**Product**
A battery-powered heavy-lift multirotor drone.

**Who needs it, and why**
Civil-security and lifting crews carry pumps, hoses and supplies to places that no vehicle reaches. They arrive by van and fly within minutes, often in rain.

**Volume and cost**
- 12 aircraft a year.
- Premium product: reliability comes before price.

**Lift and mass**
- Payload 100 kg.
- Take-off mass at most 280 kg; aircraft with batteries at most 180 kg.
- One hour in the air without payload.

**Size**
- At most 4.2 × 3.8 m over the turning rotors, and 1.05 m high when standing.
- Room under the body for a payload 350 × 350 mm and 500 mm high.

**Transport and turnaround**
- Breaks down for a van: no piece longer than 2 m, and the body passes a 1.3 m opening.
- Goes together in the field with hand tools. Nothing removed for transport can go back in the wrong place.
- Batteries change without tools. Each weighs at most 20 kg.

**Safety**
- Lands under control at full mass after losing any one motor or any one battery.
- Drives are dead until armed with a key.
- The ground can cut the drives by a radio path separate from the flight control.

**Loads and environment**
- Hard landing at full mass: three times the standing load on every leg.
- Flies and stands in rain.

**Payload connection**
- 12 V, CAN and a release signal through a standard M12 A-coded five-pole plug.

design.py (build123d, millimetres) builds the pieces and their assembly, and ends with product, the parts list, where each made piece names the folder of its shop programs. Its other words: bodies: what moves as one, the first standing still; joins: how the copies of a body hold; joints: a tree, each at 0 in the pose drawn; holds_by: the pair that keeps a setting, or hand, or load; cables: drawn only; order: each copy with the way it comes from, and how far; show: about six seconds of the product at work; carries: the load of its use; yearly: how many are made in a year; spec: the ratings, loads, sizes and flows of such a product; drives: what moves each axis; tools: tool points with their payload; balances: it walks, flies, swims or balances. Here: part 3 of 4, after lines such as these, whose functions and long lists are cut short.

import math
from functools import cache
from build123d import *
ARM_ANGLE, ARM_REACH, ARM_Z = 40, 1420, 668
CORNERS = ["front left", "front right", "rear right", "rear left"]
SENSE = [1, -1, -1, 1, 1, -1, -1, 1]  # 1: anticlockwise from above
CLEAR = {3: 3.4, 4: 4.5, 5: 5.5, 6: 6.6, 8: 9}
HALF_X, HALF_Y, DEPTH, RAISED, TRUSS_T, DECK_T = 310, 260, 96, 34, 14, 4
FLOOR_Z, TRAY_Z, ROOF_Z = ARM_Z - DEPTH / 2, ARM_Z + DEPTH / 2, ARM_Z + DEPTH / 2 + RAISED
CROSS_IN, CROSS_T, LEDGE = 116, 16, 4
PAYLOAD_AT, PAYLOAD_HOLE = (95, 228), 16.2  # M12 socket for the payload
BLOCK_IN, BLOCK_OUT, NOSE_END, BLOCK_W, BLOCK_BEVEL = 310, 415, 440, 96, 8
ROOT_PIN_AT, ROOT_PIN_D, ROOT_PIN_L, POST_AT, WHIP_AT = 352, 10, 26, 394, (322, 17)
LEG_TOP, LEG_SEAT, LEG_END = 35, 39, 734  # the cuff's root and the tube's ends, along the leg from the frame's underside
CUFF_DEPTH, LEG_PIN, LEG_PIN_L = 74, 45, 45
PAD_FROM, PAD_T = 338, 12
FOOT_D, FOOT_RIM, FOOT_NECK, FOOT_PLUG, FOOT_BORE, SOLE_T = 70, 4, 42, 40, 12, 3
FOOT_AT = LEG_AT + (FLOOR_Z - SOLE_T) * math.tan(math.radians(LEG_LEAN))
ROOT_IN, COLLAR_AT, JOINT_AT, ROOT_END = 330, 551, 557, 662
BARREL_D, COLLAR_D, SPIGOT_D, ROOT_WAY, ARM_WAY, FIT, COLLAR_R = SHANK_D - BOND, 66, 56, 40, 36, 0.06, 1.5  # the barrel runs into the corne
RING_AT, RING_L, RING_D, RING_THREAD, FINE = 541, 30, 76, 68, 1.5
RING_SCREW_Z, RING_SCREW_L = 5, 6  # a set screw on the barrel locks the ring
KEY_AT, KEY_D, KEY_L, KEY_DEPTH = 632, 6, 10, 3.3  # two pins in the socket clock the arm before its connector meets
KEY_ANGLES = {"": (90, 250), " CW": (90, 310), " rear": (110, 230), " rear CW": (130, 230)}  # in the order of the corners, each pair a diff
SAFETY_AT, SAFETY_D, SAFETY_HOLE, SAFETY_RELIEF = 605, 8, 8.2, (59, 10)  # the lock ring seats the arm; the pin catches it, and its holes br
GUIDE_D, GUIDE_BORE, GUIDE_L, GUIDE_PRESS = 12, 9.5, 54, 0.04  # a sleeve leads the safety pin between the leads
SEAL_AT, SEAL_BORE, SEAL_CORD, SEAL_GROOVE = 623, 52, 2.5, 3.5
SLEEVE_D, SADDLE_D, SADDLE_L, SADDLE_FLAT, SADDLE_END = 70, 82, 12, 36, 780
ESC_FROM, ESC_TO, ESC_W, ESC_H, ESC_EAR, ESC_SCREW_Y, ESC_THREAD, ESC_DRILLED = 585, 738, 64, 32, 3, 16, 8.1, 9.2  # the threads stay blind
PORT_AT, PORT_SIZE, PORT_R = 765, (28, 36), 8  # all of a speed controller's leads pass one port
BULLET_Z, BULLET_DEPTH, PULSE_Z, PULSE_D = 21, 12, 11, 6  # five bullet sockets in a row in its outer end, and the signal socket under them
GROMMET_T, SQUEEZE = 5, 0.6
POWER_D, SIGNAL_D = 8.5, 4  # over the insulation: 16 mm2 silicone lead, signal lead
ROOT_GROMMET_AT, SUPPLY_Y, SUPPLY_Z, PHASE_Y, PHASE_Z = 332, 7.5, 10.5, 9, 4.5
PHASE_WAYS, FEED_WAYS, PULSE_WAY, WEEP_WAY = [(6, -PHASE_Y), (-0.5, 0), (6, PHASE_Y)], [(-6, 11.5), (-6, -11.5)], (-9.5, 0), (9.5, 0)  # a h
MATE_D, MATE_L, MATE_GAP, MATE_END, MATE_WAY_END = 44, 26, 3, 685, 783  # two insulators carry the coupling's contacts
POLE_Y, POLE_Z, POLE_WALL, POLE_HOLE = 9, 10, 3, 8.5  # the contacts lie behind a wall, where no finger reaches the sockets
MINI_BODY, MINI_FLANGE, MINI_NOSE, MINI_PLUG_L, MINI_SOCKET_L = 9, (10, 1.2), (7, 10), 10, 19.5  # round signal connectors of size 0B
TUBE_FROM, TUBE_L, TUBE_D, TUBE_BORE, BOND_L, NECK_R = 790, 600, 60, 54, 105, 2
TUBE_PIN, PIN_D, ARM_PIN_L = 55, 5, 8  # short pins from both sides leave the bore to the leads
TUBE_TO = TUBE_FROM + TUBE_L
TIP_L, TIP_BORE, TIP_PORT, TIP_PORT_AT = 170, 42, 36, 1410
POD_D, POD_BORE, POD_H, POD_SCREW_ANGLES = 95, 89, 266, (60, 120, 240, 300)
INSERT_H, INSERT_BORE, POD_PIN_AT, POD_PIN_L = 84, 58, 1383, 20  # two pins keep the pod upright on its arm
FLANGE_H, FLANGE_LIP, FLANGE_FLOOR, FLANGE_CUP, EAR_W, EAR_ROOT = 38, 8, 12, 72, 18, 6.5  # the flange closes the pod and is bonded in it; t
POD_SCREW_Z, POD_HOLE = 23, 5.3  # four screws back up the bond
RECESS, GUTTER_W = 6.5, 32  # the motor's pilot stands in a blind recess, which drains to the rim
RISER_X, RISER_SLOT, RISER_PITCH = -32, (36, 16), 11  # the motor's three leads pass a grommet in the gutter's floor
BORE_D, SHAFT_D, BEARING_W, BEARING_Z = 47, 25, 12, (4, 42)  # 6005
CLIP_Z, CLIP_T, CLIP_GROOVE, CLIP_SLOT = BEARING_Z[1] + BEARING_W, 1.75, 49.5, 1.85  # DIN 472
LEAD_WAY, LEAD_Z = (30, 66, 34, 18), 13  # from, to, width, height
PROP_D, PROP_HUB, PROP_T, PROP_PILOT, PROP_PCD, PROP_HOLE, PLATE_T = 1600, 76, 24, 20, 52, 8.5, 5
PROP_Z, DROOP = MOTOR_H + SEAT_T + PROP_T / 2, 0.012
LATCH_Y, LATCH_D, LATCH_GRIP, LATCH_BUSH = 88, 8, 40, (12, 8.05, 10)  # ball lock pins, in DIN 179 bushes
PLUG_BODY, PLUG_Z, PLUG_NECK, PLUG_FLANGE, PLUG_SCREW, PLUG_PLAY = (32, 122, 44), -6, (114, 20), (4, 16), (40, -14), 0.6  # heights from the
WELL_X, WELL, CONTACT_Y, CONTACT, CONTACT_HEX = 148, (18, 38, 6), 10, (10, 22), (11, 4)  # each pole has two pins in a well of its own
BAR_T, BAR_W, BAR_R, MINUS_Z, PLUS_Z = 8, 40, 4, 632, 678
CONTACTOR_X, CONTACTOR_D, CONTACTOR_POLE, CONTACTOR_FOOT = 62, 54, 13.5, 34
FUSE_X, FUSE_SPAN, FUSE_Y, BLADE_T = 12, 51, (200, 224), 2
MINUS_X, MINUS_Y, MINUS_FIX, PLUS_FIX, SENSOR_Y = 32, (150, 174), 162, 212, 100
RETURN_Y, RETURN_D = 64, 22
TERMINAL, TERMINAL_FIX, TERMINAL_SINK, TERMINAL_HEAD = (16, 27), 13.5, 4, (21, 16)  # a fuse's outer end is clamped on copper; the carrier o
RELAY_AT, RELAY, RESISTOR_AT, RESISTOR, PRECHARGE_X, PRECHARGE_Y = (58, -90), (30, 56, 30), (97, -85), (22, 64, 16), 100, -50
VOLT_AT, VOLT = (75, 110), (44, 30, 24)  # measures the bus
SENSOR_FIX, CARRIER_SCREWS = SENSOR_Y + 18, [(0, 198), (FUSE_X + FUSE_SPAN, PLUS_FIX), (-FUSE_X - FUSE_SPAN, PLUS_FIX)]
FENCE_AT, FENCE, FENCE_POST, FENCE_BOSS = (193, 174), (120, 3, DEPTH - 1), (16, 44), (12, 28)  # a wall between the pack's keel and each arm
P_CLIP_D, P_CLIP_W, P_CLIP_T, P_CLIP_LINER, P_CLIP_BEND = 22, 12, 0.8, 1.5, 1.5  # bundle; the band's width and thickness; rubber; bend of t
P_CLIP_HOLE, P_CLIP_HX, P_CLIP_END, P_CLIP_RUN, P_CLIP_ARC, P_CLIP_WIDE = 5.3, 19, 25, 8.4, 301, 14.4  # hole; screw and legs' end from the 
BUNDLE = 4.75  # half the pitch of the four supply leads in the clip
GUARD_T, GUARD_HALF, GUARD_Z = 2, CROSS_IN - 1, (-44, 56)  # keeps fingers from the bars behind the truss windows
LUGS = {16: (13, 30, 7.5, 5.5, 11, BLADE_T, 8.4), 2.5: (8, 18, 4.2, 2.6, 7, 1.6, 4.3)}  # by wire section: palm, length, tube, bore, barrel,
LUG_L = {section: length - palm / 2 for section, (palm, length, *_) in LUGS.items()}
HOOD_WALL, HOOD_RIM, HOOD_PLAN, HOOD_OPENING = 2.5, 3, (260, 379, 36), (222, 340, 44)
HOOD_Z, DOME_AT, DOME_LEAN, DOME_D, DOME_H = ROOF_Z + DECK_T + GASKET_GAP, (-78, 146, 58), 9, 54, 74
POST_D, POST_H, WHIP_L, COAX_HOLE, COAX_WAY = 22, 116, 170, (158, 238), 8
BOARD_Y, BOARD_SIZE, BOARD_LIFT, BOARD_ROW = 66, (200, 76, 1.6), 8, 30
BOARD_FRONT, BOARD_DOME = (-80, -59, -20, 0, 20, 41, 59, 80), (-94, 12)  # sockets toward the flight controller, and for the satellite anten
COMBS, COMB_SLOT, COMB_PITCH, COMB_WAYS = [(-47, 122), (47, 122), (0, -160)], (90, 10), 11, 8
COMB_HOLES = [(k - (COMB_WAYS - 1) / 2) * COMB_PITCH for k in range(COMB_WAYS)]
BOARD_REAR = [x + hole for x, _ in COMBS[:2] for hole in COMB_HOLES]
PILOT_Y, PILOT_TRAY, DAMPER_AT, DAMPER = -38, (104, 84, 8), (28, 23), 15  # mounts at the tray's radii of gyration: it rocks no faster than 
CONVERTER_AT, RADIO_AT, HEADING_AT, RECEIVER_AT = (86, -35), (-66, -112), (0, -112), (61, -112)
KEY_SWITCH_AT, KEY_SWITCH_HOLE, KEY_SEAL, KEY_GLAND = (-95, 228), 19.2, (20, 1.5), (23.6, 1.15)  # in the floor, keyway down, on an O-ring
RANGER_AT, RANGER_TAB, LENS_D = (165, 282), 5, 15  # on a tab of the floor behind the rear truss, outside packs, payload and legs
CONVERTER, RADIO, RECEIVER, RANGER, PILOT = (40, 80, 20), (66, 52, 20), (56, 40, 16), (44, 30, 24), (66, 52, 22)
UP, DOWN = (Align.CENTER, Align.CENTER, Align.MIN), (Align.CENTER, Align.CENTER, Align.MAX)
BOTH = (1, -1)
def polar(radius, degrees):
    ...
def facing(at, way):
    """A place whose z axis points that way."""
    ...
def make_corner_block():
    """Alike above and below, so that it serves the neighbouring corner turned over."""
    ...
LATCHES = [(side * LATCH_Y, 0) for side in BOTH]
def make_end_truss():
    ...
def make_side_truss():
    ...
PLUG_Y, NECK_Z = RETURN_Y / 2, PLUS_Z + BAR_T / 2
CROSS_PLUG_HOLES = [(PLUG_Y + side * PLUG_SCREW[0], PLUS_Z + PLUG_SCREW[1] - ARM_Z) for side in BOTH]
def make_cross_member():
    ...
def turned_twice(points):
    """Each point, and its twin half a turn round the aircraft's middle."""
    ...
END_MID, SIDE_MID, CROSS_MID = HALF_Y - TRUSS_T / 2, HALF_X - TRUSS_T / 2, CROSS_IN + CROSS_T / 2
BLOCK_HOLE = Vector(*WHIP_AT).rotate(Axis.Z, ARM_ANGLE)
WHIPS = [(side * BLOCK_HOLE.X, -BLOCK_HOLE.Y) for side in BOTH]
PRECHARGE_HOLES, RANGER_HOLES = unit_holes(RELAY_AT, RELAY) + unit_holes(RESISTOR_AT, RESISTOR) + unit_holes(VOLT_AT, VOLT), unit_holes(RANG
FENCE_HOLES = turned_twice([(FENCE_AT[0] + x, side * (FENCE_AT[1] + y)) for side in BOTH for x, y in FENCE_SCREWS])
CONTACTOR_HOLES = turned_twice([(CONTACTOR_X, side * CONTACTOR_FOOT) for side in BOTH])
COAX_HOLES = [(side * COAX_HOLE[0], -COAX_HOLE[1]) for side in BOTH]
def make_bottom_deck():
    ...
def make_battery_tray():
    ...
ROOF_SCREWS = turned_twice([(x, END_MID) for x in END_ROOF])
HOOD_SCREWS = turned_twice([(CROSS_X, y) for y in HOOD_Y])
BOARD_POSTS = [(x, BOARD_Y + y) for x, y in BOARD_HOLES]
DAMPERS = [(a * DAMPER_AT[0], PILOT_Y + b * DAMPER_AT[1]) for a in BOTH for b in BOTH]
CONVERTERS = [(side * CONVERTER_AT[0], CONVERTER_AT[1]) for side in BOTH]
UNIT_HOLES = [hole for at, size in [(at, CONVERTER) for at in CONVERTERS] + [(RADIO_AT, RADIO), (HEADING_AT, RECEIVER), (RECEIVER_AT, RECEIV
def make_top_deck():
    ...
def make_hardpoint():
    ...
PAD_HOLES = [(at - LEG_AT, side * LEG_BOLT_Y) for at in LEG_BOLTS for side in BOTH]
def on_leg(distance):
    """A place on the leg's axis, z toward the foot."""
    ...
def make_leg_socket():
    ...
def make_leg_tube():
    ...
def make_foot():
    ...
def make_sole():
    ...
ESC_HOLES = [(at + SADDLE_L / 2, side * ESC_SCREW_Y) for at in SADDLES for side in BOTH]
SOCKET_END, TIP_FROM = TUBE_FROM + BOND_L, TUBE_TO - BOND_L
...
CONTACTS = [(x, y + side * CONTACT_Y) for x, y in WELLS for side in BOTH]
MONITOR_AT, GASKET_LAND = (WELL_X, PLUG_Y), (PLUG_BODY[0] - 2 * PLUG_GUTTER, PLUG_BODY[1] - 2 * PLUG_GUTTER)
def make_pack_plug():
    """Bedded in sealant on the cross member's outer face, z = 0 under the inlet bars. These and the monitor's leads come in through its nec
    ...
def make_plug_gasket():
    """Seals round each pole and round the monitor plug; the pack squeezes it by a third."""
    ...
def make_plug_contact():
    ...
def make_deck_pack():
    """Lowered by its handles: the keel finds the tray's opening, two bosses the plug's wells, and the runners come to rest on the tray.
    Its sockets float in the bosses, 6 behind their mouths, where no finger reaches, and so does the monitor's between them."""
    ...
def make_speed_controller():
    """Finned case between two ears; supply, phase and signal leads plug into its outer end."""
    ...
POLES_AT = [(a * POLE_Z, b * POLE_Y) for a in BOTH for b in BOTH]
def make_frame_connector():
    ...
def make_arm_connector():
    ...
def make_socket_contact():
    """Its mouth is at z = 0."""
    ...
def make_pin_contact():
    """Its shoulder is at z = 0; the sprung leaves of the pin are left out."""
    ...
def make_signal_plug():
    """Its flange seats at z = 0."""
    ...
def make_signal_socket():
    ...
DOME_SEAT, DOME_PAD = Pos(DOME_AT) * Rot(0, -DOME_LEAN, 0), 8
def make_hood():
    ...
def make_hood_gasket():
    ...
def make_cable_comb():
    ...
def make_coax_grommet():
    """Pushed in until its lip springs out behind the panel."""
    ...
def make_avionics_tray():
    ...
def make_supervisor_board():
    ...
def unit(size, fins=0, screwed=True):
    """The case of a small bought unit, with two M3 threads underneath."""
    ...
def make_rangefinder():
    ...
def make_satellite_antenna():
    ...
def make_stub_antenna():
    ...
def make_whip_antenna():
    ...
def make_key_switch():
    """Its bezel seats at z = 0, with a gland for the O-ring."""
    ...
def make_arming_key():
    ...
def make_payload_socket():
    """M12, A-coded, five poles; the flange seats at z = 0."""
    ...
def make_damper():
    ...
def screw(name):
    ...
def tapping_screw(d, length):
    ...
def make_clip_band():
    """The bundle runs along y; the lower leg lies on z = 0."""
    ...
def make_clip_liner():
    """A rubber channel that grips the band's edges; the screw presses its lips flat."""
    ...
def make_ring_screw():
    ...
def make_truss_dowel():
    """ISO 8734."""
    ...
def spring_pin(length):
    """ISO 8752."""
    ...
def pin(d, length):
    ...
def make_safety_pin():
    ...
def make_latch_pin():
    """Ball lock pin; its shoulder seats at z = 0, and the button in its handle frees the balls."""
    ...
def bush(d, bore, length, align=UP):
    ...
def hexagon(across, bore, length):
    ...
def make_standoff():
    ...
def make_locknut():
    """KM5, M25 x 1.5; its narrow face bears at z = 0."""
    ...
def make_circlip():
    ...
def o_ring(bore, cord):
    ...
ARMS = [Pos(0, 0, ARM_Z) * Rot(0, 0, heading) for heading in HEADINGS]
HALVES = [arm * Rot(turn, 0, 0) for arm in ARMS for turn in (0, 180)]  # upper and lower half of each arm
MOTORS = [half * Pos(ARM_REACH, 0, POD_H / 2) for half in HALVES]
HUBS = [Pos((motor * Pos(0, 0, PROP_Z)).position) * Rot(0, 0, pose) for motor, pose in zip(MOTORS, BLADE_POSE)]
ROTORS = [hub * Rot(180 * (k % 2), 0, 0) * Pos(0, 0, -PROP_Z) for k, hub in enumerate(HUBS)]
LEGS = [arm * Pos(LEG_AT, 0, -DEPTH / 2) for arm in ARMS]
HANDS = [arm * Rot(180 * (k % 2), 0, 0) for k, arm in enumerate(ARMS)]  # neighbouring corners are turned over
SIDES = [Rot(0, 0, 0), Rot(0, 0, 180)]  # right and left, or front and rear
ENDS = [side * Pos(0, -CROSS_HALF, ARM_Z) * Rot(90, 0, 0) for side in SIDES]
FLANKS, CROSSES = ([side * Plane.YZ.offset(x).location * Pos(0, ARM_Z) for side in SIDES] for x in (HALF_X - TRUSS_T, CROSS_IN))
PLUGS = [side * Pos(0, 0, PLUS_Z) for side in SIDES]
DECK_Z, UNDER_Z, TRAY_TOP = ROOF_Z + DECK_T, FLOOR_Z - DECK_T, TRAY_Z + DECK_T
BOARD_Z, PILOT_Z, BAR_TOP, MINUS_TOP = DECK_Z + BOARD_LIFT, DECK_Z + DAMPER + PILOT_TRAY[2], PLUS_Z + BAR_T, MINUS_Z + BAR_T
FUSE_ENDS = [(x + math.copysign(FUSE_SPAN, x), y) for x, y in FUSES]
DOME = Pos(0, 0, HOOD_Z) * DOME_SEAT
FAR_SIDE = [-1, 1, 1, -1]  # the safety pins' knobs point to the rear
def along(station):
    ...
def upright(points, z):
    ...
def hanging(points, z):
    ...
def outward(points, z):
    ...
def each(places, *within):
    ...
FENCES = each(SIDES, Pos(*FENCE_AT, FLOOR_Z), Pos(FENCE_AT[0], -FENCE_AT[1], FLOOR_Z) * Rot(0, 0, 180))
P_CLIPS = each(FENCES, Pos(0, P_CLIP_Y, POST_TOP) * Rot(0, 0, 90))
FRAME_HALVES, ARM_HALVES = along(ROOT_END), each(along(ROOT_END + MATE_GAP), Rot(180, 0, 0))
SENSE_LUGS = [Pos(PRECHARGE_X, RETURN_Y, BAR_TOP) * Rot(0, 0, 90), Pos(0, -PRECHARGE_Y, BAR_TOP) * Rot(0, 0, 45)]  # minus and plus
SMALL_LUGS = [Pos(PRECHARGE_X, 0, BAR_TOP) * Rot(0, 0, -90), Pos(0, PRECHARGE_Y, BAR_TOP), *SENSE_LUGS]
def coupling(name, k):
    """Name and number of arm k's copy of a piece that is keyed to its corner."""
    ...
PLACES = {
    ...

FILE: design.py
    "Top deck": [Pos(0, 0, ROOF_Z)], "Roof screw": upright(ROOF_SCREWS, DECK_Z),
    "Leg socket": LEGS, "Leg screw": each(LEGS, *hanging(PAD_HOLES, -PAD_T)), "Leg tube": each(LEGS, on_leg(LEG_SEAT)),
    "Leg pin": each(LEGS, on_leg(LEG_SEAT + LEG_PIN) * Pos(0, LEG_PIN_L / 2, 0) * Rot(-90, 0, 0)),
    "Foot": each(ARMS, Pos(FOOT_AT, 0, SOLE_T - ARM_Z)), "Sole": each(ARMS, Pos(FOOT_AT, 0, -ARM_Z)),
    **{name + corner: [along(station)[k]] for name, station in (("Root spigot", ROOT_IN), ("Arm socket", JOINT_AT)) for k, corner in enumerate(KEY_ANGLES)},
    "Root pin": each(HALVES, Pos(ROOT_PIN_AT, 0, DEPTH / 2 - 1 - ROOT_PIN_L)), "Lock ring": along(RING_AT), "Pin sleeve": each(ARMS, facing((SAFETY_AT, -GUIDE_L / 2, 0), (0, 1, 0))),
    "Key pin": [place * radial(angle, SLEEVE_D / 2 - KEY_L, 0).location for place, angles in zip(along(KEY_AT), KEY_ANGLES.values()) for angle in angles],
    "Ring screw": each(ARMS, Pos(RING_AT + RING_SCREW_Z, 0, BARREL_D / 2 + RING_SCREW_L)), "Root grommet": each(HANDS, Pos(ROOT_GROMMET_AT, 0, 0) * Rot(0, 90, 0)),
    "O-ring": along(SEAL_AT), "Frame connector": FRAME_HALVES, "Socket contact": each(FRAME_HALVES, *upright(POLES_AT, -POLE_WALL)), "Signal socket": FRAME_HALVES,
    "Arm connector": ARM_HALVES, "Pin contact": each(ARM_HALVES, *upright(POLES_AT, -POLE_WALL)), "Signal plug": ARM_HALVES,
    "Connector screw": each(along(ROOT_IN), *[facing(at, way) for at, way in MATE_SCREWS]) + each(along(JOINT_AT), *[facing(at, way) for at, way in SLEEVE_SCREWS]),
    "Safety pin": [arm * Pos(SAFETY_AT, side * SLEEVE_D / 2, 0) * Rot(-90 * side, 0, 0) for arm, side in zip(ARMS, FAR_SIDE)],
    "Speed controller": each(HALVES, Pos((ESC_FROM + ESC_TO) / 2, 0, SADDLE_FLAT)), "Controller screw": each(HALVES, *upright(ESC_HOLES, SADDLE_FLAT + ESC_EAR)),
    **{name: each(HALVES[k::2], Pos(PORT_AT, 0, SADDLE_FLAT - GROMMET_T)) for k, name in enumerate(("Lead grommet", "Drain grommet"))},
    "Arm tube": along(TUBE_FROM), "Tip spigot": along(TIP_FROM),
    "Arm pin": each(ARMS, *[facing((at, side * TUBE_D / 2, 0), (0, side, 0)) for at in (TUBE_FROM + TUBE_PIN, TUBE_TO - TUBE_PIN) for side in BOTH]),
    "Pod insert": each(ARMS, Pos(ARM_REACH, 0, -INSERT_H / 2)), "Pod tube": each(ARMS, Pos(ARM_REACH, 0, -POD_L / 2)), "Pod pin": each(HALVES, Pos(POD_PIN_AT, 0, INSERT_H / 2)),
    "Motor flange": MOTORS, "Pod screw": each(MOTORS, *[facing((*polar(POD_D / 2, a), -POD_SCREW_Z), (*polar(1, a), 0)) for a in POD_SCREW_ANGLES]),
    "Motor grommet": each(MOTORS, Pos(0, 0, -RECESS - GROMMET_T)),
    "Motor base": MOTORS, "Motor screw": each(MOTORS, *hanging(MOUNT_HOLES, -FLANGE_LIP)), "Stator core": MOTORS, "Windings": MOTORS,
    "Bearing outer ring": each(MOTORS, *[Pos(0, 0, z) for z in BEARING_Z]), "Bearing inner ring": each(ROTORS, *[Pos(0, 0, z) for z in BEARING_Z]),
    "Outer spacer": each(MOTORS, Pos(0, 0, BEARING_Z[0] + BEARING_W)), "Inner spacer": each(ROTORS, Pos(0, 0, BEARING_Z[0] + BEARING_W)),
    "Circlip": each(MOTORS, Pos(0, 0, CLIP_Z)), "Locknut": each(ROTORS, Pos(0, 0, BEARING_Z[0])), "Shaft": ROTORS, "Bell": ROTORS, "Magnet ring": ROTORS,
    "Propeller CCW": [hub for hub, sense in zip(HUBS, SENSE) if sense > 0], "Propeller CW": [hub for hub, sense in zip(HUBS, SENSE) if sense < 0],
    "Propeller plate": each(ROTORS, Pos(0, 0, PROP_Z + PROP_T / 2)), "Propeller screw": each(ROTORS, *upright(PROP_HOLES, PROP_Z + PROP_T / 2 + PLATE_T)),
    "Deck pack": each(SIDES, Pos(0, 0, TRAY_TOP)), "Latch pin": each(FLANKS, *upright(LATCHES, TRUSS_T)),
    "Pack plug": PLUGS, "Plug contact": each(PLUGS, *upright(CONTACTS, BAR_T)), "Plug screw": each(CROSSES, *upright(CROSS_PLUG_HOLES, CROSS_T + PLUG_FLANGE[0])),
    "Plug gasket": each(PLUGS, Pos(0, 0, PLUG_TOP)), "Monitor plug": each(PLUGS, Pos(*MONITOR_AT, PLUG_TOP)),
    "Lead guard": FENCES, "Guard screw": hanging(FENCE_HOLES, UNDER_Z), "Clip band": P_CLIPS, "Clip liner": P_CLIPS, "Clip screw": each(P_CLIPS, Pos(P_CLIP_HX, 0, 2 * P_CLIP_T + 0.2)),

    "Bar guard": each(ENDS, Pos(0, 0, -GUARD_T)), "Bar carrier": each(SIDES, Pos(0, 0, FLOOR_Z)), "Carrier screw": hanging(turned_twice(CARRIER_SCREWS), UNDER_Z),
    "Fuse terminal": each(PLUGS, *TERMINALS), "Terminal screw": each(each(PLUGS, *TERMINALS), Pos(0, TERMINAL_FIX, BAR_T)),
    "Bar insert": upright(MINUS_HOLES[CLEAR[6]], MINUS_Z) + upright(PLUS_HOLES[CLEAR[6]], PLUS_Z),
    "Minus bar": [Pos(0, 0, MINUS_Z)], "Plus bar": [Pos(0, 0, PLUS_Z)], "Inlet bar": each(PLUGS, Pos(0, 0), Pos(0, RETURN_Y)),
    "Return post": upright(RETURNS, MINUS_TOP), "Return screw": upright(RETURNS, BAR_TOP),
    "Bar screw": upright(MINUS_HOLES[CLEAR[6]], MINUS_TOP) + upright(PLUS_HOLES[CLEAR[6]], BAR_TOP),
    "Contactor": each(SIDES, Pos(CONTACTOR_X, 0, FLOOR_Z)), "Contactor screw": hanging(CONTACTOR_HOLES, UNDER_Z),
    "Pole screw": upright(turned_twice([(POLE_IN, 0), (POLE_OUT, 0)]), BAR_TOP), "Fuse": outward(FUSES, BAR_TOP),
    "Arm lug": outward(MINUS_STUDS, MINUS_TOP) + outward(FUSE_ENDS, BAR_TOP + BLADE_T),
    "Minus screw": upright(MINUS_STUDS, MINUS_TOP + BLADE_T), "Plus screw": upright(FUSES, BAR_TOP + BLADE_T), "Fuse screw": upright(FUSE_ENDS, BAR_TOP + 2 * BLADE_T),
    "Precharge relay": [Pos(*RELAY_AT, FLOOR_Z)], "Precharge resistor": [Pos(*RESISTOR_AT, FLOOR_Z)], "Precharge screw": hanging(PRECHARGE_HOLES, UNDER_Z),
    "Voltage sensor": [Pos(*VOLT_AT, FLOOR_Z)], "Precharge lug": SMALL_LUGS, "Lug screw": each(SMALL_LUGS, Pos(0, 0, LUGS[2.5][5])),
    "Payload socket": hanging([PAYLOAD_AT], UNDER_Z), "Payload nut": upright([PAYLOAD_AT], FLOOR_Z),
    "Current sensor": each(SIDES, Pos(0, SENSOR_Y, PLUS_Z)), "Sensor screw": upright(turned_twice([(0, SENSOR_FIX)]), BAR_TOP + 3),
    "Rangefinder": upright([RANGER_AT], FLOOR_Z), "Rangefinder screw": hanging(RANGER_HOLES, UNDER_Z),
    "Supervisor board": [Pos(0, BOARD_Y, BOARD_Z)], "Standoff": upright(BOARD_POSTS, DECK_Z), "Board screw": upright(BOARD_POSTS, BOARD_Z + BOARD_SIZE[2]),
    "Unit screw": hanging(BOARD_POSTS + UNIT_HOLES, ROOF_Z), "Converter": upright(CONVERTERS, DECK_Z),
    "Data radio": [Pos(*RADIO_AT, DECK_Z)], "Heading receiver": [Pos(*HEADING_AT, DECK_Z)], "Cut receiver": [Pos(*RECEIVER_AT, DECK_Z)],
    "Damper": upright(DAMPERS, DECK_Z), "Damper screw": hanging(DAMPERS, ROOF_Z), "Avionics screw": upright(DAMPERS, PILOT_Z),
    "Avionics tray": [Pos(0, PILOT_Y, DECK_Z + DAMPER)], "Flight controller": [Pos(0, PILOT_Y, PILOT_Z)], "Cable comb": upright(COMBS, ROOF_Z + (DECK_T - GROMMET_T) / 2),
    "Key switch": hanging([KEY_SWITCH_AT], UNDER_Z), "Arming key": hanging([KEY_SWITCH_AT], UNDER_Z), "Switch seal": hanging([KEY_SWITCH_AT], UNDER_Z - KEY_GLAND[1] / 2), "Switch nut": upright([KEY_SWITCH_AT], FLOOR_Z),
    "Hood gasket": [Pos(0, 0, DECK_Z)], "Hood": [Pos(0, 0, HOOD_Z)], "Hood screw": upright(HOOD_SCREWS, HOOD_Z + HOOD_RIM),
    "Satellite antenna": [DOME], "Antenna nut": [DOME * Pos(0, 0, -DOME_PAD) * Rot(180, 0, 0)],
    "Stub antenna": each(ARMS[:2], Pos(POST_AT, 0, DEPTH / 2)), "Whip antenna": hanging(WHIPS, UNDER_Z), "Coax grommet": hanging(COAX_HOLES, UNDER_Z) + upright(COAX_HOLES, TRAY_TOP),
}
# A2 stainless. All go in with threadlocker; none is undone between flights.
SCREWS = {"Truss screw": "ISO7380 M8x30", "Cross screw": "ISO7380 M6x25", "Floor screw": "ISO7380 M5x12", "Hardpoint screw": "ISO10642 M6x25", "Tray screw": "ISO7380 M5x12",
          "Roof screw": "ISO7380 M5x12", "Leg screw": "ISO4762 M8x25", "Connector screw": "ISO10642 M4x16", "Controller screw": "ISO4762 M4x10", "Pod screw": "ISO7380 M5x12", "Avionics screw": "ISO10642 M4x12",
          "Motor screw": "ISO7380 M6x20", "Propeller screw": "ISO4762 M8x45", "Plug screw": "ISO7380 M5x16", "Bar screw": "ISO7380 M6x16", "Contactor screw": "ISO7380 M5x12", "Pole screw": "ISO7380 M8x16",
          "Return screw": "ISO4762 M8x55", "Minus screw": "ISO7380 M8x10", "Plus screw": "ISO7380 M8x10", "Fuse screw": "ISO7380 M8x12", "Precharge screw": "ISO7380 M3x8", "Lug screw": "ISO7380 M4x8",
          "Sensor screw": "ISO7380 M4x10", "Rangefinder screw": "ISO7380 M3x8", "Board screw": "ISO7380 M3x5", "Unit screw": "ISO7380 M3x8", "Damper screw": "ISO7380 M4x8", "Hood screw": "ISO7380 M5x16"}


def placed(name, shape=None):
    shape = screw(SCREWS[name]) if shape is None else shape
    return [place * shape for place in PLACES[name]]


if __name__ == "__main__":
    assembly = Compound(children=[
        *placed("Corner block", make_corner_block()),  # Corner block
        *placed("Truss dowel", make_truss_dowel()),  # Truss dowel
        *placed("End truss", make_end_truss()),  # End truss
        *placed("Side truss", make_side_truss()),  # Side truss
        *placed("Cross member", make_cross_member()),  # Cross member
        *placed("Latch bush", bush(*LATCH_BUSH, DOWN)),  # Latch bush
        *placed("Wall grommet", make_wall_grommet()),  # Wall grommet
        *placed("Truss screw"),  # Truss screw
        *placed("Cross screw"),  # Cross screw
        *placed("Bottom deck", make_bottom_deck()),  # Bottom deck
        *placed("Floor screw"),  # Floor screw
        *placed("Hardpoint", make_hardpoint()),  # Hardpoint
        *placed("Hardpoint screw"),  # Hardpoint screw
        *placed("Battery tray", make_battery_tray()),  # Battery tray
        *placed("Tray screw"),  # Tray screw
        *placed("Top deck", make_top_deck()),  # Top deck
        *placed("Roof screw"),  # Roof screw
        *placed("Leg socket", make_leg_socket()),  # Leg socket
        *placed("Leg screw"),  # Leg screw
        *placed("Leg tube", make_leg_tube()),  # Leg tube
        *placed("Leg pin", spring_pin(LEG_PIN_L)),  # Leg pin
        *placed("Foot", make_foot()),  # Foot
        *placed("Sole", make_sole()),  # Sole
        *placed("Root spigot", make_root_spigot()),  # Root spigot
        *placed("Root spigot CW", make_root_spigot_cw()),  # Root spigot CW
        *placed("Root spigot rear", make_root_spigot_rear()),  # Root spigot rear
        *placed("Root spigot rear CW", make_root_spigot_rear_cw()),  # Root spigot rear CW
        *placed("Pin sleeve", make_pin_sleeve()),  # Pin sleeve
        *placed("Root pin", pin(ROOT_PIN_D, ROOT_PIN_L)),  # Root pin
        *placed("Lock ring", make_lock_ring()),  # Lock ring
        *placed("Key pin", pin(KEY_D, KEY_L)),  # Key pin
        *placed("Ring screw", make_ring_screw()),  # Ring screw
        *placed("Root grommet", make_root_grommet()),  # Root grommet
        *placed("O-ring", o_ring(SEAL_BORE, SEAL_CORD)),  # O-ring
        *placed("Frame connector", make_frame_connector()),  # Frame connector
        *placed("Socket contact", make_socket_contact()),  # Socket contact
        *placed("Signal socket", make_signal_socket()),  # Signal socket
        *placed("Connector screw"),  # Connector screw
        *placed("Arm connector", make_arm_connector()),  # Arm connector
        *placed("Pin contact", make_pin_contact()),  # Pin contact
        *placed("Signal plug", make_signal_plug()),  # Signal plug
        *placed("Arm socket", make_arm_socket()),  # Arm socket
        *placed("Arm socket CW", make_arm_socket_cw()),  # Arm socket CW
        *placed("Arm socket rear", make_arm_socket_rear()),  # Arm socket rear
        *placed("Arm socket rear CW", make_arm_socket_rear_cw()),  # Arm socket rear CW
        *placed("Safety pin", make_safety_pin()),  # Safety pin
        *placed("Speed controller", make_speed_controller()),  # Speed controller
        *placed("Controller screw"),  # Controller screw
        *placed("Lead grommet", make_lead_grommet()),  # Lead grommet
        *placed("Drain grommet", make_drain_grommet()),  # Drain grommet
        *placed("Arm tube", make_arm_tube()),  # Arm tube
        *placed("Arm pin", spring_pin(ARM_PIN_L)),  # Arm pin
        *placed("Tip spigot", make_tip_spigot()),  # Tip spigot
        *placed("Pod insert", make_pod_insert()),  # Pod insert
        *placed("Pod tube", make_pod_tube()),  # Pod tube
        *placed("Pod pin", spring_pin(POD_PIN_L)),  # Pod pin
        *placed("Motor flange", make_motor_flange()),  # Motor flange
        *placed("Motor grommet", make_motor_grommet()),  # Motor grommet
        *placed("Pod screw"),  # Pod screw
        *placed("Motor base", make_motor_base()),  # Motor base
        *placed("Motor screw"),  # Motor screw
        *placed("Stator core", make_stator_core()),  # Stator core
        *placed("Windings", make_windings()),  # Windings
        *placed("Bearing outer ring", bush(BORE_D, 32.4, BEARING_W)),  # Bearing outer ring
        *placed("Bearing inner ring", bush(32, SHAFT_D, BEARING_W)),  # Bearing inner ring
        *placed("Outer spacer", make_outer_spacer()),  # Outer spacer
        *placed("Inner spacer", make_inner_spacer()),  # Inner spacer
        *placed("Circlip", make_circlip()),  # Circlip
        *placed("Locknut", make_locknut()),  # Locknut
        *placed("Shaft", make_shaft()),  # Shaft
        *placed("Bell", make_bell()),  # Bell
        *placed("Magnet ring", make_magnet_ring()),  # Magnet ring
        *placed("Propeller CCW", make_propeller_ccw()),  # Propeller CCW
        *placed("Propeller CW", make_propeller_cw()),  # Propeller CW
        *placed("Propeller plate", make_propeller_plate()),  # Propeller plate
        *placed("Propeller screw"),  # Propeller screw
        *placed("Deck pack", make_deck_pack()),  # Deck pack
        *placed("Latch pin", make_latch_pin()),  # Latch pin
        *placed("Pack plug", make_pack_plug()),  # Pack plug
        *placed("Plug contact", make_plug_contact()),  # Plug contact
        *placed("Monitor plug", make_signal_plug()),  # Monitor plug
        *placed("Plug gasket", make_plug_gasket()),  # Plug gasket
        *placed("Plug screw"),  # Plug screw
        *placed("Lead guard", make_lead_guard()),  # Lead guard
        *placed("Guard screw", tapping_screw(4.2, 16)),  # Guard screw
        *placed("Clip band", make_clip_band()),  # Clip band
        *placed("Clip liner", make_clip_liner()),  # Clip liner
        *placed("Clip screw", tapping_screw(4.8, 16)),  # Clip screw
        *placed("Bar guard", make_bar_guard()),  # Bar guard
        *placed("Bar carrier", make_bar_carrier()),  # Bar carrier
        *placed("Carrier screw", tapping_screw(4.2, 16)),  # Carrier screw
        *placed("Fuse terminal", make_fuse_terminal()),  # Fuse terminal
        *placed("Terminal screw", tapping_screw(4.2, 19)),  # Terminal screw
        *placed("Bar insert", bush(7, 6, 8, DOWN)),  # Bar insert
        *placed("Minus bar", make_minus_bar()),  # Minus bar
        *placed("Plus bar", make_plus_bar()),  # Plus bar
        *placed("Inlet bar", make_inlet_bar()),  # Inlet bar
        *placed("Return post", make_return_post()),  # Return post
        *placed("Return screw"),  # Return screw
        *placed("Bar screw"),  # Bar screw
        *placed("Contactor", make_contactor()),  # Contactor
        *placed("Contactor screw"),  # Contactor screw
        *placed("Pole screw"),  # Pole screw
        *placed("Fuse", make_fuse()),  # Fuse
        *placed("Arm lug", lug(16)),  # Arm lug
        *placed("Minus screw"),  # Minus screw
        *placed("Plus screw"),  # Plus screw
        *placed("Fuse screw"),  # Fuse screw
        *placed("Precharge relay", unit(RELAY)),  # Precharge relay
        *placed("Precharge resistor", unit(RESISTOR, 3)),  # Precharge resistor
        *placed("Voltage sensor", unit(VOLT)),  # Voltage sensor
        *placed("Precharge screw"),  # Precharge screw
        *placed("Precharge lug", lug(2.5)),  # Precharge lug
        *placed("Lug screw"),  # Lug screw
        *placed("Payload socket", make_payload_socket()),  # Payload socket
        *placed("Payload nut", hexagon(19, 16, 3)),  # Payload nut
        *placed("Current sensor", make_current_sensor()),  # Current sensor
        *placed("Sensor screw"),  # Sensor screw
        *placed("Rangefinder", make_rangefinder()),  # Rangefinder
        *placed("Rangefinder screw"),  # Rangefinder screw
        *placed("Supervisor board", make_supervisor_board()),  # Supervisor board
        *placed("Standoff", make_standoff()),  # Standoff
        *placed("Board screw"),  # Board screw
        *placed("Unit screw"),  # Unit screw
        *placed("Converter", unit(CONVERTER, 5)),  # Converter
        *placed("Data radio", unit(RADIO, 8)),  # Data radio
        *placed("Heading receiver", unit(RECEIVER)),  # Heading receiver
        *placed("Cut receiver", unit(RECEIVER)),  # Cut receiver
        *placed("Damper", make_damper()),  # Damper
        *placed("Damper screw"),  # Damper screw
        *placed("Avionics tray", make_avionics_tray()),  # Avionics tray
        *placed("Avionics screw"),  # Avionics screw
        *placed("Flight controller", unit(PILOT, screwed=False)),  # Flight controller
        *placed("Cable comb", make_cable_comb()),  # Cable comb
        *placed("Key switch", make_key_switch()),  # Key switch
        *placed("Arming key", make_arming_key()),  # Arming key
        *placed("Switch seal", o_ring(*KEY_SEAL)),  # Switch seal
        *placed("Switch nut", hexagon(22, 19, 2.5)),  # Switch nut
        *placed("Hood gasket", make_hood_gasket()),  # Hood gasket
        *placed("Hood", make_hood()),  # Hood
        *placed("Hood screw"),  # Hood screw
        *placed("Satellite antenna", make_satellite_antenna()),  # Satellite antenna
        *placed("Antenna nut", hexagon(15, 12, 2.5)),  # Antenna nut
        *placed("Stub antenna", make_stub_antenna()),  # Stub antenna
        *placed("Whip antenna", make_whip_antenna()),  # Whip antenna
        *placed("Coax grommet", make_coax_grommet()),  # Coax grommet
    ])


# 88.8 V bus (24 cells, 100.8 V full): two packs -> pack plugs, 600 A a pole -> inlet bars -> a contactor for each pack -> plus bar with two current sensors
#   -> eight 150 A fuses -> 16 mm2 leads -> 8 mm contacts in the couplings -> eight speed controllers, and back by minus bar, return posts and inlet bars.
#   530 A in hover at 280 kg, 1270 A (21 C) for seconds; 66 A and 158 A a motor. Each pack has its own 630 A fuse, and one alone holds the hover (18 C), but below 78 V it passes the 600 A of its contactor.
#   So the flight controller starts the landing while either pack alone can still finish it below 600 A; the charge this takes is to be measured and set before release.
#   The packs are charged off the aircraft. With both out nothing is live; with one out its plug is dead, as its contactor's hold runs through a loop in the pack.
# Precharge: right inlet bar -> 12 ohm resistor -> relay -> plus bar; 8.4 A at first, and 3.2 V short with 3 W idling in each speed controller.
#   The voltage sensor gives the bus to the flight controller, which closes both contactors when the packs are within 1 V of each other and the bus within 5 V of them.
# Motors: each motor's own three 16 mm2 leads run unbroken to its speed controller. No brakes or encoders: the controllers are sensorless.
# 12 V, 8 A, twice: each pack's fused monitor pins -> its converter -> its half of the supervisor board. It stays on when the contactors open.
#   Each side pulls in its own contactor (3.8 A), and either side holds both (0.15 A each) and feeds the data radio, through diodes. Right only: precharge relay, payload socket.
# 5 V, 2 A, four times: A (left) and B (right) feed only the flight controller, 0.8 A. C (left): current and voltage sensors; D (right): rangefinder.
#   Satellite antenna, heading receiver and cut receiver draw on C and D through diodes. Each lead has its own fuse.
# Stop circuit, once for each side: 12 V -> 5 A slow fuse -> one pole of the arming key -> transistor -> contactor coil. A pulse of the flight controller
#   closes it, and it holds itself; a dead receiver, converter, regulator or flight controller does not open it. The key does, and so do both outputs of the
#   cut receiver, high together for 0.3 to 1.3 s. A cut latches until the key is turned off, overrides the flight controller, and holds off the precharge relay.
# Throttle: a pulse wire for each speed controller, and CAN 1 as its back-up, in a five-core lead an arm.
# CAN 2: pack monitors and satellite antenna. CAN 3: the payload socket alone, behind fuses. Data radio, heading receiver and rangefinder have a serial line each.
#   Radio, satellite antenna and heading receiver, which gives the position too, reach the flight controller by three different leads.
# Heading: from the two stub antennas, 604 apart, as no compass works over the bars. The whips feed the data radio and the cut receiver.

def lead(d, colour, corners, place=Location()):
    """A cable on the frame along these corners, each bent to a little over three diameters."""
    corners = [(place * Pos(corner)).position for corner in corners]
    ways = [(b - a).normalized() for a, b in zip(corners, corners[1:])]
    through = [(corners[0], ways[0])]
    for corner, before, after in zip(corners[1:], ways, ways[1:]):
        half = math.radians(before.get_angle(after)) / 2
        if half > 0.01:
            radius = 3.15 * d
            middle = corner + (after - before).normalized() * radius * (1 / math.cos(half) - 1)
            through += [(corner - before * radius * math.tan(half), before), *[(middle, (before + after).normalized())] * (half > 0.4), (corner + after * radius * math.tan(half), after)]
    through.append((corners[-1], ways[-1]))
    return {"d": d, "finish": f"{colour} rubber", "through": [["frame", [round(v, 2) for v in at], [round(v, 3) for v in way]] for at, way in through]}


WALL_IN, WALL_OUT, SENSOR_TOP, SOCKET_Z = CROSS_MID - GROMMET_T / 2, CROSS_MID + GROMMET_T / 2, PLUS_Z + BAR_T / 2 + 17, BOARD_Z + BOARD_SIZE[2] + 6


def in_root(sx, sy, corners):
    """Corners given by station, side and height on the arm at that corner of the frame."""
    arm = ARMS[[(-1, -1), (1, -1), (1, 1), (-1, 1)].index((sx, sy))]
    return [tuple((arm * Pos(at, sx * sy * y, z)).position) for at, y, z in corners]


def through_wall(sx, sy, way, before, after):
    """From a corner so far inside the wall grommet to one so far outside."""
    return [(sx * x, sy * way[0], way[1]) for x in (WALL_IN - before, WALL_OUT + after)]


def through_clip(sx, sy, aside, up):
    return [(sx * (FENCE_AT[0] + x), sy * (SIGNAL_WAY[0] + aside), ARM_Z + up) for x in (-16, 11)]


def to_arm(sx, sy):
    """An arm's signal lead: between the supply leads, and over the safety pin's sleeve."""
    over, socket = GUIDE_D / 2 + SIGNAL_D, ROOT_END - MINI_SOCKET_L
    return [*through_wall(sx, sy, SIGNAL_WAY, 10, 11), through_clip(sx, sy, 0, 0)[0],
            *in_root(sx, sy, [(ENTRY_AT, 0, 0), (SAFETY_AT - 45, 0, 0), (SAFETY_AT - 15, 0, over), (SAFETY_AT + 7, 0, over), (socket - 10, 0, 0), (socket, 0, 0)])]


def to_contact(sx, sy, side, level):
    """A supply lead in the root spigot. The pair on the arm's right changes places, so that each speed controller finds plus on its left."""
    y, z, crossing = side * SUPPLY_Y, level * SUPPLY_Z, side * sx * sy < 0
    passing, last = side * (15 if level > 0 else 6.3), -level if crossing else level
    swap = [(NOSE_END - 70, y, z), (NOSE_END - 20, passing, level * 4), (NOSE_END + 20, passing, last * 4), (NOSE_END + 70, y, -z)]
    return in_root(sx, sy, [(ENTRY_AT, y, z), *swap * crossing, (SAFETY_AT + 8, y, last * SUPPLY_Z), (ROOT_END - MATE_L, side * POLE_Y, last * POLE_Z)])


def branch_leads(sx, sy):
    for k, side in enumerate((-1, 1)):
        lug_x, (y, z) = FUSE_OUT + LUG_L[16], PLUS_WAYS[k]
        yield lead(POWER_D, "red", [(sx * lug_x, sy * y, z), (sx * (WALL_OUT + 11), sy * y, z), *through_clip(sx, sy, side * BUNDLE, BUNDLE), *to_contact(sx, sy, side, 1)])
        lug_x, y, z = MINUS_X + LUG_L[16], MINUS_Y[k], MINUS_TOP + LUGS[16][2] / 2
        yield lead(POWER_D, "black", [(sx * lug_x, sy * y, z), (sx * (lug_x + 12), sy * y, z), *through_wall(sx, sy, MINUS_WAYS[k], 17, 11), *through_clip(sx, sy, side * BUNDLE, -BUNDLE), *to_contact(sx, sy, side, -1)])


def arm_leads(half):
    """All that plugs into one speed controller: the motor's three leads, and supply and signal from the arm connector."""
    top, turn, riser, plug, plug_z = POD_H / 2, TIP_PORT_AT - 2, ARM_REACH + RISER_X + 0.6, ESC_TO - BULLET_DEPTH, SADDLE_FLAT + BULLET_Z
    for x, y in PHASE_WAYS:
        wide = y / PHASE_Y * RISER_PITCH
        yield lead(POWER_D, "black", [(plug, y, plug_z), (PORT_AT + x - 1, y, plug_z), (PORT_AT + x + 2, y, PHASE_Z), (turn, y, PHASE_Z), (turn, y, INSERT_H / 2 + 8),
                                      (riser, wide, top - FLANGE_H - 3), (riser, wide, top + LEAD_Z), (ARM_REACH - COIL_R + 1, wide, top + LEAD_Z)], half)
    for (x, _), side in zip(FEED_WAYS, BOTH):
        yield lead(POWER_D, "black", [(plug, side * 2 * PHASE_Y, plug_z), (PORT_AT + x + 1, side * (2 * PHASE_Y - 1), plug_z), (PORT_AT + x, side * PHASE_Z, PHASE_Z), (MATE_END + 35, side * PHASE_Z, PHASE_Z),
                                      (MATE_END + 8, side * POLE_Y, POLE_Z), (MATE_END, side * POLE_Y, POLE_Z)], half)
    x, over, near = PORT_AT + PULSE_WAY[0], POLE_Z + SIGNAL_D, SIGNAL_D / 2 + 0.2
    yield lead(SIGNAL_D, "black", [(plug, 0, SADDLE_FLAT + PULSE_Z), (x, 0, SADDLE_FLAT + PULSE_Z), (x, 0, over), (MATE_END + 17, 0, over), (MATE_END + 5, 0, near), (ROOT_END + MATE_GAP + MINI_PLUG_L, 0, near)], half)


def precharge_leads():
    z, reach, (relay_x, relay_y), (resistor_x, resistor_y) = BAR_TOP + LUGS[2.5][2] / 2, LUG_L[2.5], RELAY_AT, RESISTOR_AT
    low, near = FLOOR_Z + RESISTOR[2] / 2, resistor_y + RESISTOR[1] / 2
    yield lead(4, "red", [(PRECHARGE_X, -reach, z), (PRECHARGE_X, near + 16, z), (PRECHARGE_X, near + 16, low), (PRECHARGE_X, near, low)])
    yield lead(4, "red", [(resistor_x - RESISTOR[0] / 2, relay_y, low), (relay_x + RELAY[0] / 2, relay_y, low)])
    yield lead(4, "red", [(relay_x, relay_y + 18, FLOOR_Z + RELAY[2]), (relay_x, relay_y + 18, z), (reach + 16, PRECHARGE_Y, z), (reach, PRECHARGE_Y, z)])
    for lug_at, colour, aside in zip(SENSE_LUGS, ("black", "red"), (14, -14)):  # to the voltage sensor
        x, y = VOLT_AT[0] + aside, VOLT_AT[1] - 6
        yield lead(4, colour, [*[tuple((lug_at * Pos(out, 0, z - BAR_TOP)).position) for out in (reach, reach + 8)], (x, y, z), (x, y, FLOOR_Z + VOLT[2])])


def from_board(k, z):
    """From a socket of the board's rear row, over its edge and through the comb down to that height."""
    x, y = BOARD_REAR[k], BOARD_Y + BOARD_ROW
    return [(x, y, SOCKET_Z), (x, y, SOCKET_Z + 15), (x, COMBS[0][1], SOCKET_Z + 15), (x, COMBS[0][1], z)]


def to_board(k):
    return [(BOARD_FRONT[k], BOARD_Y - BOARD_ROW, SOCKET_Z)]


def from_radio(k, size):
    return [(COMB_HOLES[k], RADIO_AT[1] - size[1] / 2, DECK_Z + 11), (COMB_HOLES[k], COMBS[2][1], DECK_Z + 11), (COMB_HOLES[k], COMBS[2][1], ROOF_Z - 15)]


def to_stub(side):
    """Up through the tray and along the pack to a stub antenna."""
    (x, y), (hole_x, hole_y) = polar(POST_AT, ARM_ANGLE), COAX_HOLE
    return [*through_wall(side, -1, UPPER_WAY, 10, 10), (side * hole_x, -hole_y, UPPER_WAY[1] + 10), (side * hole_x, -hole_y, TRAY_TOP + 14), (side * 200, -y, TRAY_TOP + 2), (side * (x - POST_D / 2 - 1), -y, TRAY_TOP + 2)]


def to_whip(side):
    hole_x, hole_y = COAX_HOLE
    return [*through_wall(side, -1, LOWER_WAY, 10, 10), (side * hole_x, -hole_y, LOWER_WAY[1] - 10), (side * hole_x, -hole_y, UNDER_Z - 14),
            (side * 195, -BLOCK_HOLE.Y, UNDER_Z - 6), (side * (BLOCK_HOLE.X - 7), -BLOCK_HOLE.Y, UNDER_Z - 6)]


def at_plug(side, aside):
    """A lead's way through the neck of a pack plug, and up to the monitor plug."""
    y = side * (PLUG_Y + aside * (SIGNAL_D / 2 + 0.2))
    return [(side * (CROSS_IN - 20), side * (PLUG_Y + aside * 5), NECK_Z), (side * (CROSS_IN - 4), y, NECK_Z), (side * WELL_X, y, NECK_Z), (side * WELL_X, y, PLUS_Z + PLUG_TOP - MINI_PLUG_L)]


def to_floor(x, top):
    """Down between the two red leads of a rear arm, to a unit in the floor."""
    between, y = sum(FUSE_Y) / 2, PAYLOAD_AT[1]
    return [(x, between, 706), (x, between, 680), (x, y, top + 12), (x, y, top)]


SIGNAL_LEADS = [
    lead(4, "grey", [*from_board(0, 735), (-90, 180, 678), *to_arm(-1, 1)]),  # rear left arm
    lead(4, "grey", [*from_board(1, 730), (-85, -120, 712), (-90, -175, 678), *to_arm(-1, -1)]),  # front left arm
    lead(4, "grey", [*from_board(14, 730), (85, -120, 712), (90, -175, 678), *to_arm(1, -1)]),  # front right arm
    lead(4, "grey", [*from_board(15, 735), (90, 180, 678), *to_arm(1, 1)]),  # rear right arm
    lead(4, "grey", [*from_board(2, 722), (-70, -10, 712), *at_plug(-1, -1)]),  # monitor, left pack
    lead(4, "grey", [*from_board(13, 722), (70, 50, 712), *at_plug(1, 1)]),  # monitor, right pack
    lead(4, "black", [*from_board(3, 730), (-56, 75, 680), (-62, 44, 660), (-CONTACTOR_X, CONTACTOR_D / 2, 660)]),  # coil, left contactor
    lead(4, "black", [*from_board(12, 730), (48, 75, 680), (54, 42, 660), (CONTACTOR_X, CONTACTOR_D / 2, 660)]),  # coil, right contactor
    lead(4, "red", [*from_board(4, 730), (-70, 175, 712), *to_floor(KEY_SWITCH_AT[0] - 3, UNDER_Z + 32)]),  # arming key, left pole
    lead(4, "red", [*from_board(11, 730), (20, 180, 712), *to_floor(KEY_SWITCH_AT[0] + 3, UNDER_Z + 32)]),  # arming key, right pole
    lead(4, "grey", [*from_board(5, 735), (-20, -100, 714), (-20, -SENSOR_Y, SENSOR_TOP)]),  # front current sensor
    lead(4, "grey", [*from_board(6, 738), (-15, 100, 712), (-15, SENSOR_Y, SENSOR_TOP)]),  # rear current sensor
    lead(4, "grey", [*from_board(7, 724), (VOLT_AT[0], VOLT_AT[1] + 8, 690), (VOLT_AT[0], VOLT_AT[1] + 8, FLOOR_Z + VOLT[2])]),  # voltage sensor
    lead(4, "grey", [*from_board(8, 730), (60, 165, 706), *to_floor(PAYLOAD_AT[0], UNDER_Z + 15)]),  # payload socket
    lead(4, "grey", [*from_board(9, 730), (72, 152, 698), (92, 200, 666), *through_wall(1, 1, LOWER_WAY, 10, 10), (RANGER_AT[0], *LOWER_WAY), (*RANGER_AT, LOWER_WAY[1]), (*RANGER_AT, FLOOR_Z + RANGER[2])]),  # rangefinder
    lead(4, "black", [*from_board(10, 730), (40, -40, 712), (58, -105, 680), (RELAY_AT[0], RELAY_AT[1] - 18, FLOOR_Z + RELAY[2])]),  # coil, precharge relay
    lead(4, "red", [*at_plug(1, -1)[::-1], (88, 10, 712), (86, -35, 736), (*CONVERTERS[0], DECK_Z)]),  # right pack to its converter
    lead(4, "red", [*at_plug(-1, 1)[::-1], (-86, -35, 736), (*CONVERTERS[1], DECK_Z)]),  # left pack to its converter
    *[lead(4, "red", [*to_board(k), (BOARD_FRONT[k], BOARD_Y - BOARD_ROW, 790), (x, 0, 790), (x, 0, DECK_Z + CONVERTER[2])]) for k, x in ((0, -83), (7, 83))],  # 12 V
    lead(4, "grey", [*to_board(1), (-59, 36, 785), (-59, -20, 780), (-59, -66, 764), (BOARD_FRONT[1], RADIO_AT[1] + RADIO[1] / 2, DECK_Z + 10)]),  # data radio
    lead(4, "grey", [*to_board(6), (59, 36, 785), (59, -20, 780), (59, -66, 764), (BOARD_FRONT[6], RECEIVER_AT[1] + RECEIVER[1] / 2, DECK_Z + 10)]),  # cut receiver
    lead(4, "grey", [*to_board(3), (0, 36, 785), (0, 10, 785), (0, 10, 759), (0, HEADING_AT[1] + RECEIVER[1] / 2, DECK_Z + 5)]),  # heading receiver
    *[lead(5, "grey", [*to_board(k), (BOARD_FRONT[k], BOARD_Y - BOARD_ROW, PILOT_Z + 14), (x, 5, PILOT_Z + 14), (x, PILOT_Y + PILOT[1] / 2, PILOT_Z + 14)]) for k, x in ((2, -20), (4, 20), (5, 27))],  # flight controller
    lead(4, "grey", [(BOARD_DOME[0], BOARD_Y + BOARD_DOME[1], SOCKET_Z), (BOARD_DOME[0], BOARD_Y + BOARD_DOME[1], 794), (-74, 146, 785), tuple((DOME * Pos(0, 0, -DOME_PAD - 5)).position)]),  # satellite antenna
    lead(3, "black", [*from_radio(2, RECEIVER), (-92, -208, 706), (-98, -212, 678), *to_stub(-1)]),  # left stub antenna
    lead(3, "black", [*from_radio(5, RECEIVER), (92, -208, 706), (98, -212, 678), *to_stub(1)]),  # right stub antenna
    lead(3, "black", [*from_radio(0, RADIO), (-82, -170, 690), (-90, -205, 668), *to_whip(-1)]),  # left whip antenna

    lead(3, "black", [*from_radio(7, RECEIVER), (82, -170, 690), (90, -205, 668), *to_whip(1)]),  # right whip antenna
]
CABLES = ([cable for sx in BOTH for sy in BOTH for cable in branch_leads(sx, sy)] + [cable for half in HALVES for cable in arm_leads(half)]
          + list(precharge_leads()) + SIGNAL_LEADS)


# ======== The product

def copy(name, k=0):
    return f"{name}-{k + 1}"


def copies(name, k=0, groups=1):
    """The copies of a piece; with groups, the k-th of so many equal shares."""
    share = len(PLACES[name]) // groups
    return [copy(name, i) for i in range(k * share, (k + 1) * share)]


def propeller_of(k):
    return copy("Propeller CCW" if SENSE[k] > 0 else "Propeller CW", k // 2)


def put(names, way, travel):
    return {"put": names if isinstance(names, list) else [names], "from": [round(v, 4) for v in way], "travel": travel}


def axis_of(name, k=0, way=(0, 0, 1)):
    place = PLACES[name][k]
    return (place * Pos(way)).position - place.position


def fit(name, k=0, groups=1, travel=60, way=(0, 0, 1)):
    """Steps that bring these copies in along an axis of their own."""
    by_way = {}
    for name_k in copies(name, k, groups):
        by_way.setdefault(tuple(round(v, 4) + 0 for v in axis_of(name, int(name_k.rpartition("-")[2]) - 1, way)), []).append(name_k)
    return [put(names, direction, travel) for direction, names in by_way.items()]


def group(name, steps, way, travel):
    return [{"group": name, "steps": steps}, put(f"@{name}", way, travel)]


def first(name, k=0):
    return [{"put": [copy(name, k)]}]


ABOVE, BELOW = (0, 0, 1), (0, 0, -1)


def connector(k, insulator, contact, signal):
    return first(insulator, k) + fit(contact, k, 4, 45, BELOW) + fit(signal, k, 4, 25)


def root_steps(k):
    spigot = coupling("Root spigot", k)
    steps = (first(*spigot) + fit("O-ring", k, 4, 50) + fit("Pin sleeve", k, 4, 60) + fit("Lock ring", k, 4, 260, BELOW)
             + group(f"frame connector {k + 1}", connector(k, "Frame connector", "Socket contact", "Signal socket"), axis_of(*spigot), 30) + fit("Connector screw", k, 8, 20) + fit("Root grommet", k, 4, 15, BELOW))
    return group(f"root {k + 1}", steps, axis_of(*spigot), 130) + fit("Root pin", k, 4, 30)


def leg_steps(k):
    steps = first("Leg socket", k) + fit("Leg tube", k, 4, 90) + fit("Leg pin", k, 4, 45) + [put(copy("Foot", k), axis_of("Leg tube", k), 60)] + fit("Sole", k, 4, 10, BELOW)
    return group(f"leg {k + 1}", steps, BELOW, 30) + fit("Leg screw", k, 4, 30)


def arm_steps(k):
    socket = coupling("Arm socket", k)
    out = axis_of(*socket)
    pod = first("Pod tube", k) + fit("Pod insert", k, 4, 180) + fit("Tip spigot", k, 4, 100, BELOW)
    # The connector goes in with its leads, which are drawn out of the ports on a wire. The spring pins are filled with the tube's glue
    steps = (first(*socket) + group(f"arm connector {k + 1}", connector(k, "Arm connector", "Pin contact", "Signal plug"), -out, 135) + fit("Connector screw", k + 4, 8, 20) + fit("Key pin", k, 4, 15)
             + fit("Arm tube", k, 4, 115) + group(f"pod {k + 1}", pod, out, 125) + fit("Arm pin", k, 4, 15) + fit("Pod pin", k, 4, 115) + fit("Motor flange", k, 4, 40) + fit("Pod screw", k, 4, 15)
             + fit("Speed controller", k, 4, 20) + fit("Controller screw", k, 4, 15))
    return group(f"arm {k + 1}", steps, out, 125) + fit("Ring screw", k, 4, 10) + fit("Safety pin", k, 4, 85)


def motor_steps(k):
    out = axis_of("Motor base", k)
    bearing = lambda i: [put([copy("Bearing outer ring", 2 * k + i), copy("Bearing inner ring", 2 * k + i)], out, 62)]
    rotor = first("Bell", k) + fit("Magnet ring", k, 8, 50, BELOW) + fit("Shaft", k, 8, 85)
    steps = (first("Motor base", k) + bearing(0) + fit("Outer spacer", k, 8) + fit("Inner spacer", k, 8) + bearing(1) + fit("Circlip", k, 8, 10)
             + [put([copy("Stator core", k), copy("Windings", k)], out, 60)] + group(f"rotor {k + 1}", rotor, out, 75)
             + fit("Locknut", k, 8, 15, BELOW))
    screws = [{"put": [name], "path": [[round(v, 3) for v in (MOTORS[k] * Pos(move)).position - MOTORS[k].position] for move in ((0, 0, -22), (*polar(70, angle), 0))]}
              for name, angle in zip(copies("Motor screw", k, 8), MOUNT_ANGLES)]
    # Its leads are drawn through their grommet and the arm as it goes on; the port's slit grommet is then pressed in round them
    return fit("Motor grommet", k, 8, 15) + group(f"motor {k + 1}", steps, out, 15) + screws + fit(("Lead grommet", "Drain grommet")[k % 2], k // 2, 4, 20)


def propeller_steps(k):
    return [put(propeller_of(k), axis_of("Shaft", k), 40)] + fit("Propeller plate", k, 8, 10) + fit("Propeller screw", k, 8, 50)


def all_of(*names, travel=60):
    return [step for name in names for step in fit(name, travel=travel)]


def carrier_steps(k):
    steps = first("Bar carrier", k) + [put(copies("Fuse terminal", k, 2) + [copy("Bar insert", k), copy("Bar insert", k + 2)], ABOVE, 15)] + fit("Terminal screw", k, 2, 22)
    return group(f"carrier {k + 1}", steps, ABOVE, 140)


def plug_steps(k):
    """The plug, with its bars and pins, is lowered into the pack's bay and pushed through the cross member."""
    steps = first("Pack plug", k) + fit("Inlet bar", k, 2, 50, (-1, 0, 0)) + fit("Plug contact", k, 2, 40) + fit("Monitor plug", k, 2, 15) + fit("Plug gasket", k, 2, 15)
    way = lambda out: [[BOTH[k] * out, 0, 0], [0, 0, 110]]
    return [{"group": f"plug {k + 1}", "steps": steps}, {"put": [f"@plug {k + 1}"], "path": way(75)}, {"put": copies("Plug screw", k, 2), "path": way(50)}]


FRAME_STEPS = (first("Bottom deck") + [put(copies("Corner block") + copies("Cross member"), ABOVE, 20)] + all_of("Truss dowel", "Side truss", travel=35)
               + [put(copy("End truss", k), (0, -side, 0), 35) for k, side in enumerate(BOTH)] + all_of("Truss screw", "Latch bush", travel=35)
               + fit("Bar guard", travel=10, way=BELOW) + all_of("Cross screw", "Floor screw", "Hardpoint", "Hardpoint screw", "Payload socket", "Payload nut", travel=30) + fit("Coax grommet", 0, 2, 10)
               + group("key switch", [{"put": ["Key switch-1", "Arming key-1"]}] + fit("Switch seal", travel=35, way=BELOW), BELOW, 40) + all_of("Switch nut", travel=35))
POWER_STEPS = (carrier_steps(0) + carrier_steps(1) + all_of("Carrier screw", travel=20) + all_of("Precharge relay", "Precharge resistor", "Voltage sensor", travel=140) + all_of("Precharge screw", travel=10)
               + all_of("Minus bar", travel=130) + fit("Bar screw", 0, 2) + fit("Arm lug", 0, 2, 30) + all_of("Minus screw", travel=15)
               + all_of("Contactor", "Return post", travel=140) + all_of("Contactor screw", travel=15)
               + group("plus bar", first("Plus bar") + fit("Current sensor", travel=160, way=(0, 1, 0)) + all_of("Sensor screw"), ABOVE, 100) + fit("Bar screw", 1, 2)
               + plug_steps(0) + plug_steps(1) + all_of("Pole screw", "Return screw", "Fuse", "Precharge lug", "Lug screw", travel=80)
               + fit("Arm lug", 1, 2, 25) + all_of("Plus screw", "Fuse screw", travel=20) + [put(copies("Wall grommet", k, 2), (side, 0, 0), 15) for k, side in enumerate(BOTH)])
BAY_STEPS = (all_of("Lead guard", travel=100) + all_of("Guard screw", travel=20) + [put([copy("Clip band", k), copy("Clip liner", k)], ABOVE, 70) for k in range(4)]
             + all_of("Clip screw", "Rangefinder", "Rangefinder screw", travel=20) + all_of("Battery tray", travel=50) + all_of("Tray screw", travel=15) + fit("Coax grommet", 1, 2, 10))
DECK_STEPS = (group("avionics", first("Top deck") + all_of("Cable comb", "Standoff", "Converter", "Data radio", "Heading receiver", "Cut receiver", "Unit screw", "Supervisor board", "Board screw", "Damper", "Avionics tray",
                                                             "Damper screw", "Avionics screw", "Flight controller", travel=30), ABOVE, 80)
              + all_of("Roof screw", "Hood gasket") + group("hood", first("Hood") + all_of("Satellite antenna", "Antenna nut", travel=20), ABOVE, 70) + all_of("Hood screw", "Stub antenna", "Whip antenna"))
ORDER = (FRAME_STEPS + [step for k in range(4) for step in root_steps(k) + leg_steps(k)] + POWER_STEPS + BAY_STEPS + DECK_STEPS + [step for k in range(4) for step in arm_steps(k)]
         + [step for k in range(8) for step in motor_steps(k)] + [step for k in range(8) for step in propeller_steps(k)]
         + all_of("Deck pack", travel=110) + all_of("Latch pin", travel=50))  # the packs go in last: until then nothing is live


def fleet(name):
    """The copies of a piece; of the coupling's two halves, arm by arm."""
    return [copy(*coupling(name, k)) for k in range(4)] if name + " CW" in PLACES else copies(name)


def joined(a, b, how):
    """Each copy of a with the copy of b that it sits on."""
    pieces, seats = fleet(a), fleet(b)
    return [[piece, seats[k * len(seats) // len(pieces)], how] for k, piece in enumerate(pieces)]


JOINS = [join for a, b, how in [
    ("Truss dowel", "Corner block", "press"), ("Latch bush", "Side truss", "press"), ("Wall grommet", "Cross member", "press"), ("Root pin", "Corner block", "press"),
    ("Pin sleeve", "Root spigot", "press"), ("Root grommet", "Root spigot", "press"), ("Key pin", "Arm socket", "press"), ("Lead grommet", "Arm socket", "press"), ("Drain grommet", "Arm socket", "press"),
    ("Pod pin", "Pod insert", "press"), ("Motor grommet", "Motor flange", "press"), ("Root spigot", "Corner block", "glue"),
    ("Socket contact", "Frame connector", "glue"), ("Signal socket", "Frame connector", "glue"), ("Pin contact", "Arm connector", "glue"), ("Signal plug", "Arm connector", "glue"),
    ("Inlet bar", "Pack plug", "glue"), ("Monitor plug", "Pack plug", "glue"), ("Plug gasket", "Pack plug", "glue"), ("Pack plug", "Cross member", "glue"),
    ("Arm tube", "Arm socket", "glue"), ("Arm tube", "Tip spigot", "glue"), ("Tip spigot", "Pod insert", "glue"), ("Pod insert", "Pod tube", "glue"), ("Motor flange", "Pod tube", "glue"),
    ("Leg tube", "Leg socket", "glue"), ("Leg pin", "Leg socket", "press"), ("Foot", "Leg tube", "glue"), ("Sole", "Foot", "glue"),
    ("Stator core", "Motor base", "glue"), ("Bearing outer ring", "Motor base", "press"), ("Bearing inner ring", "Shaft", "press"), ("Shaft", "Bell", "press"), ("Magnet ring", "Bell", "glue"),
    ("Safety pin", "Arm socket", "snap"), ("Latch pin", "Deck pack", "snap"), ("Bar guard", "End truss", "glue"), ("Cable comb", "Top deck", "press"),
    ("Flight controller", "Avionics tray", "glue"),  # on double-sided tape
] for join in joined(a, b, how)]
JOINS += [[copy("Bar insert", k), copy("Bar carrier", k % 2), "press"] for k in range(4)]  # melted in with a hot tip
JOINS += [[copy("Arm pin", k), fleet(("Arm socket", "Tip spigot")[k // 2 % 2])[k // 4], "press"] for k in range(16)]
JOINS += [[copy("Coax grommet", k), panel, "snap"] for k, panel in enumerate(["Bottom deck-1", "Bottom deck-1", *copies("Battery tray")])]

ROTOR_NAMES = [f"{corner} {level} rotor" for corner in CORNERS for level in ("upper", "lower")]
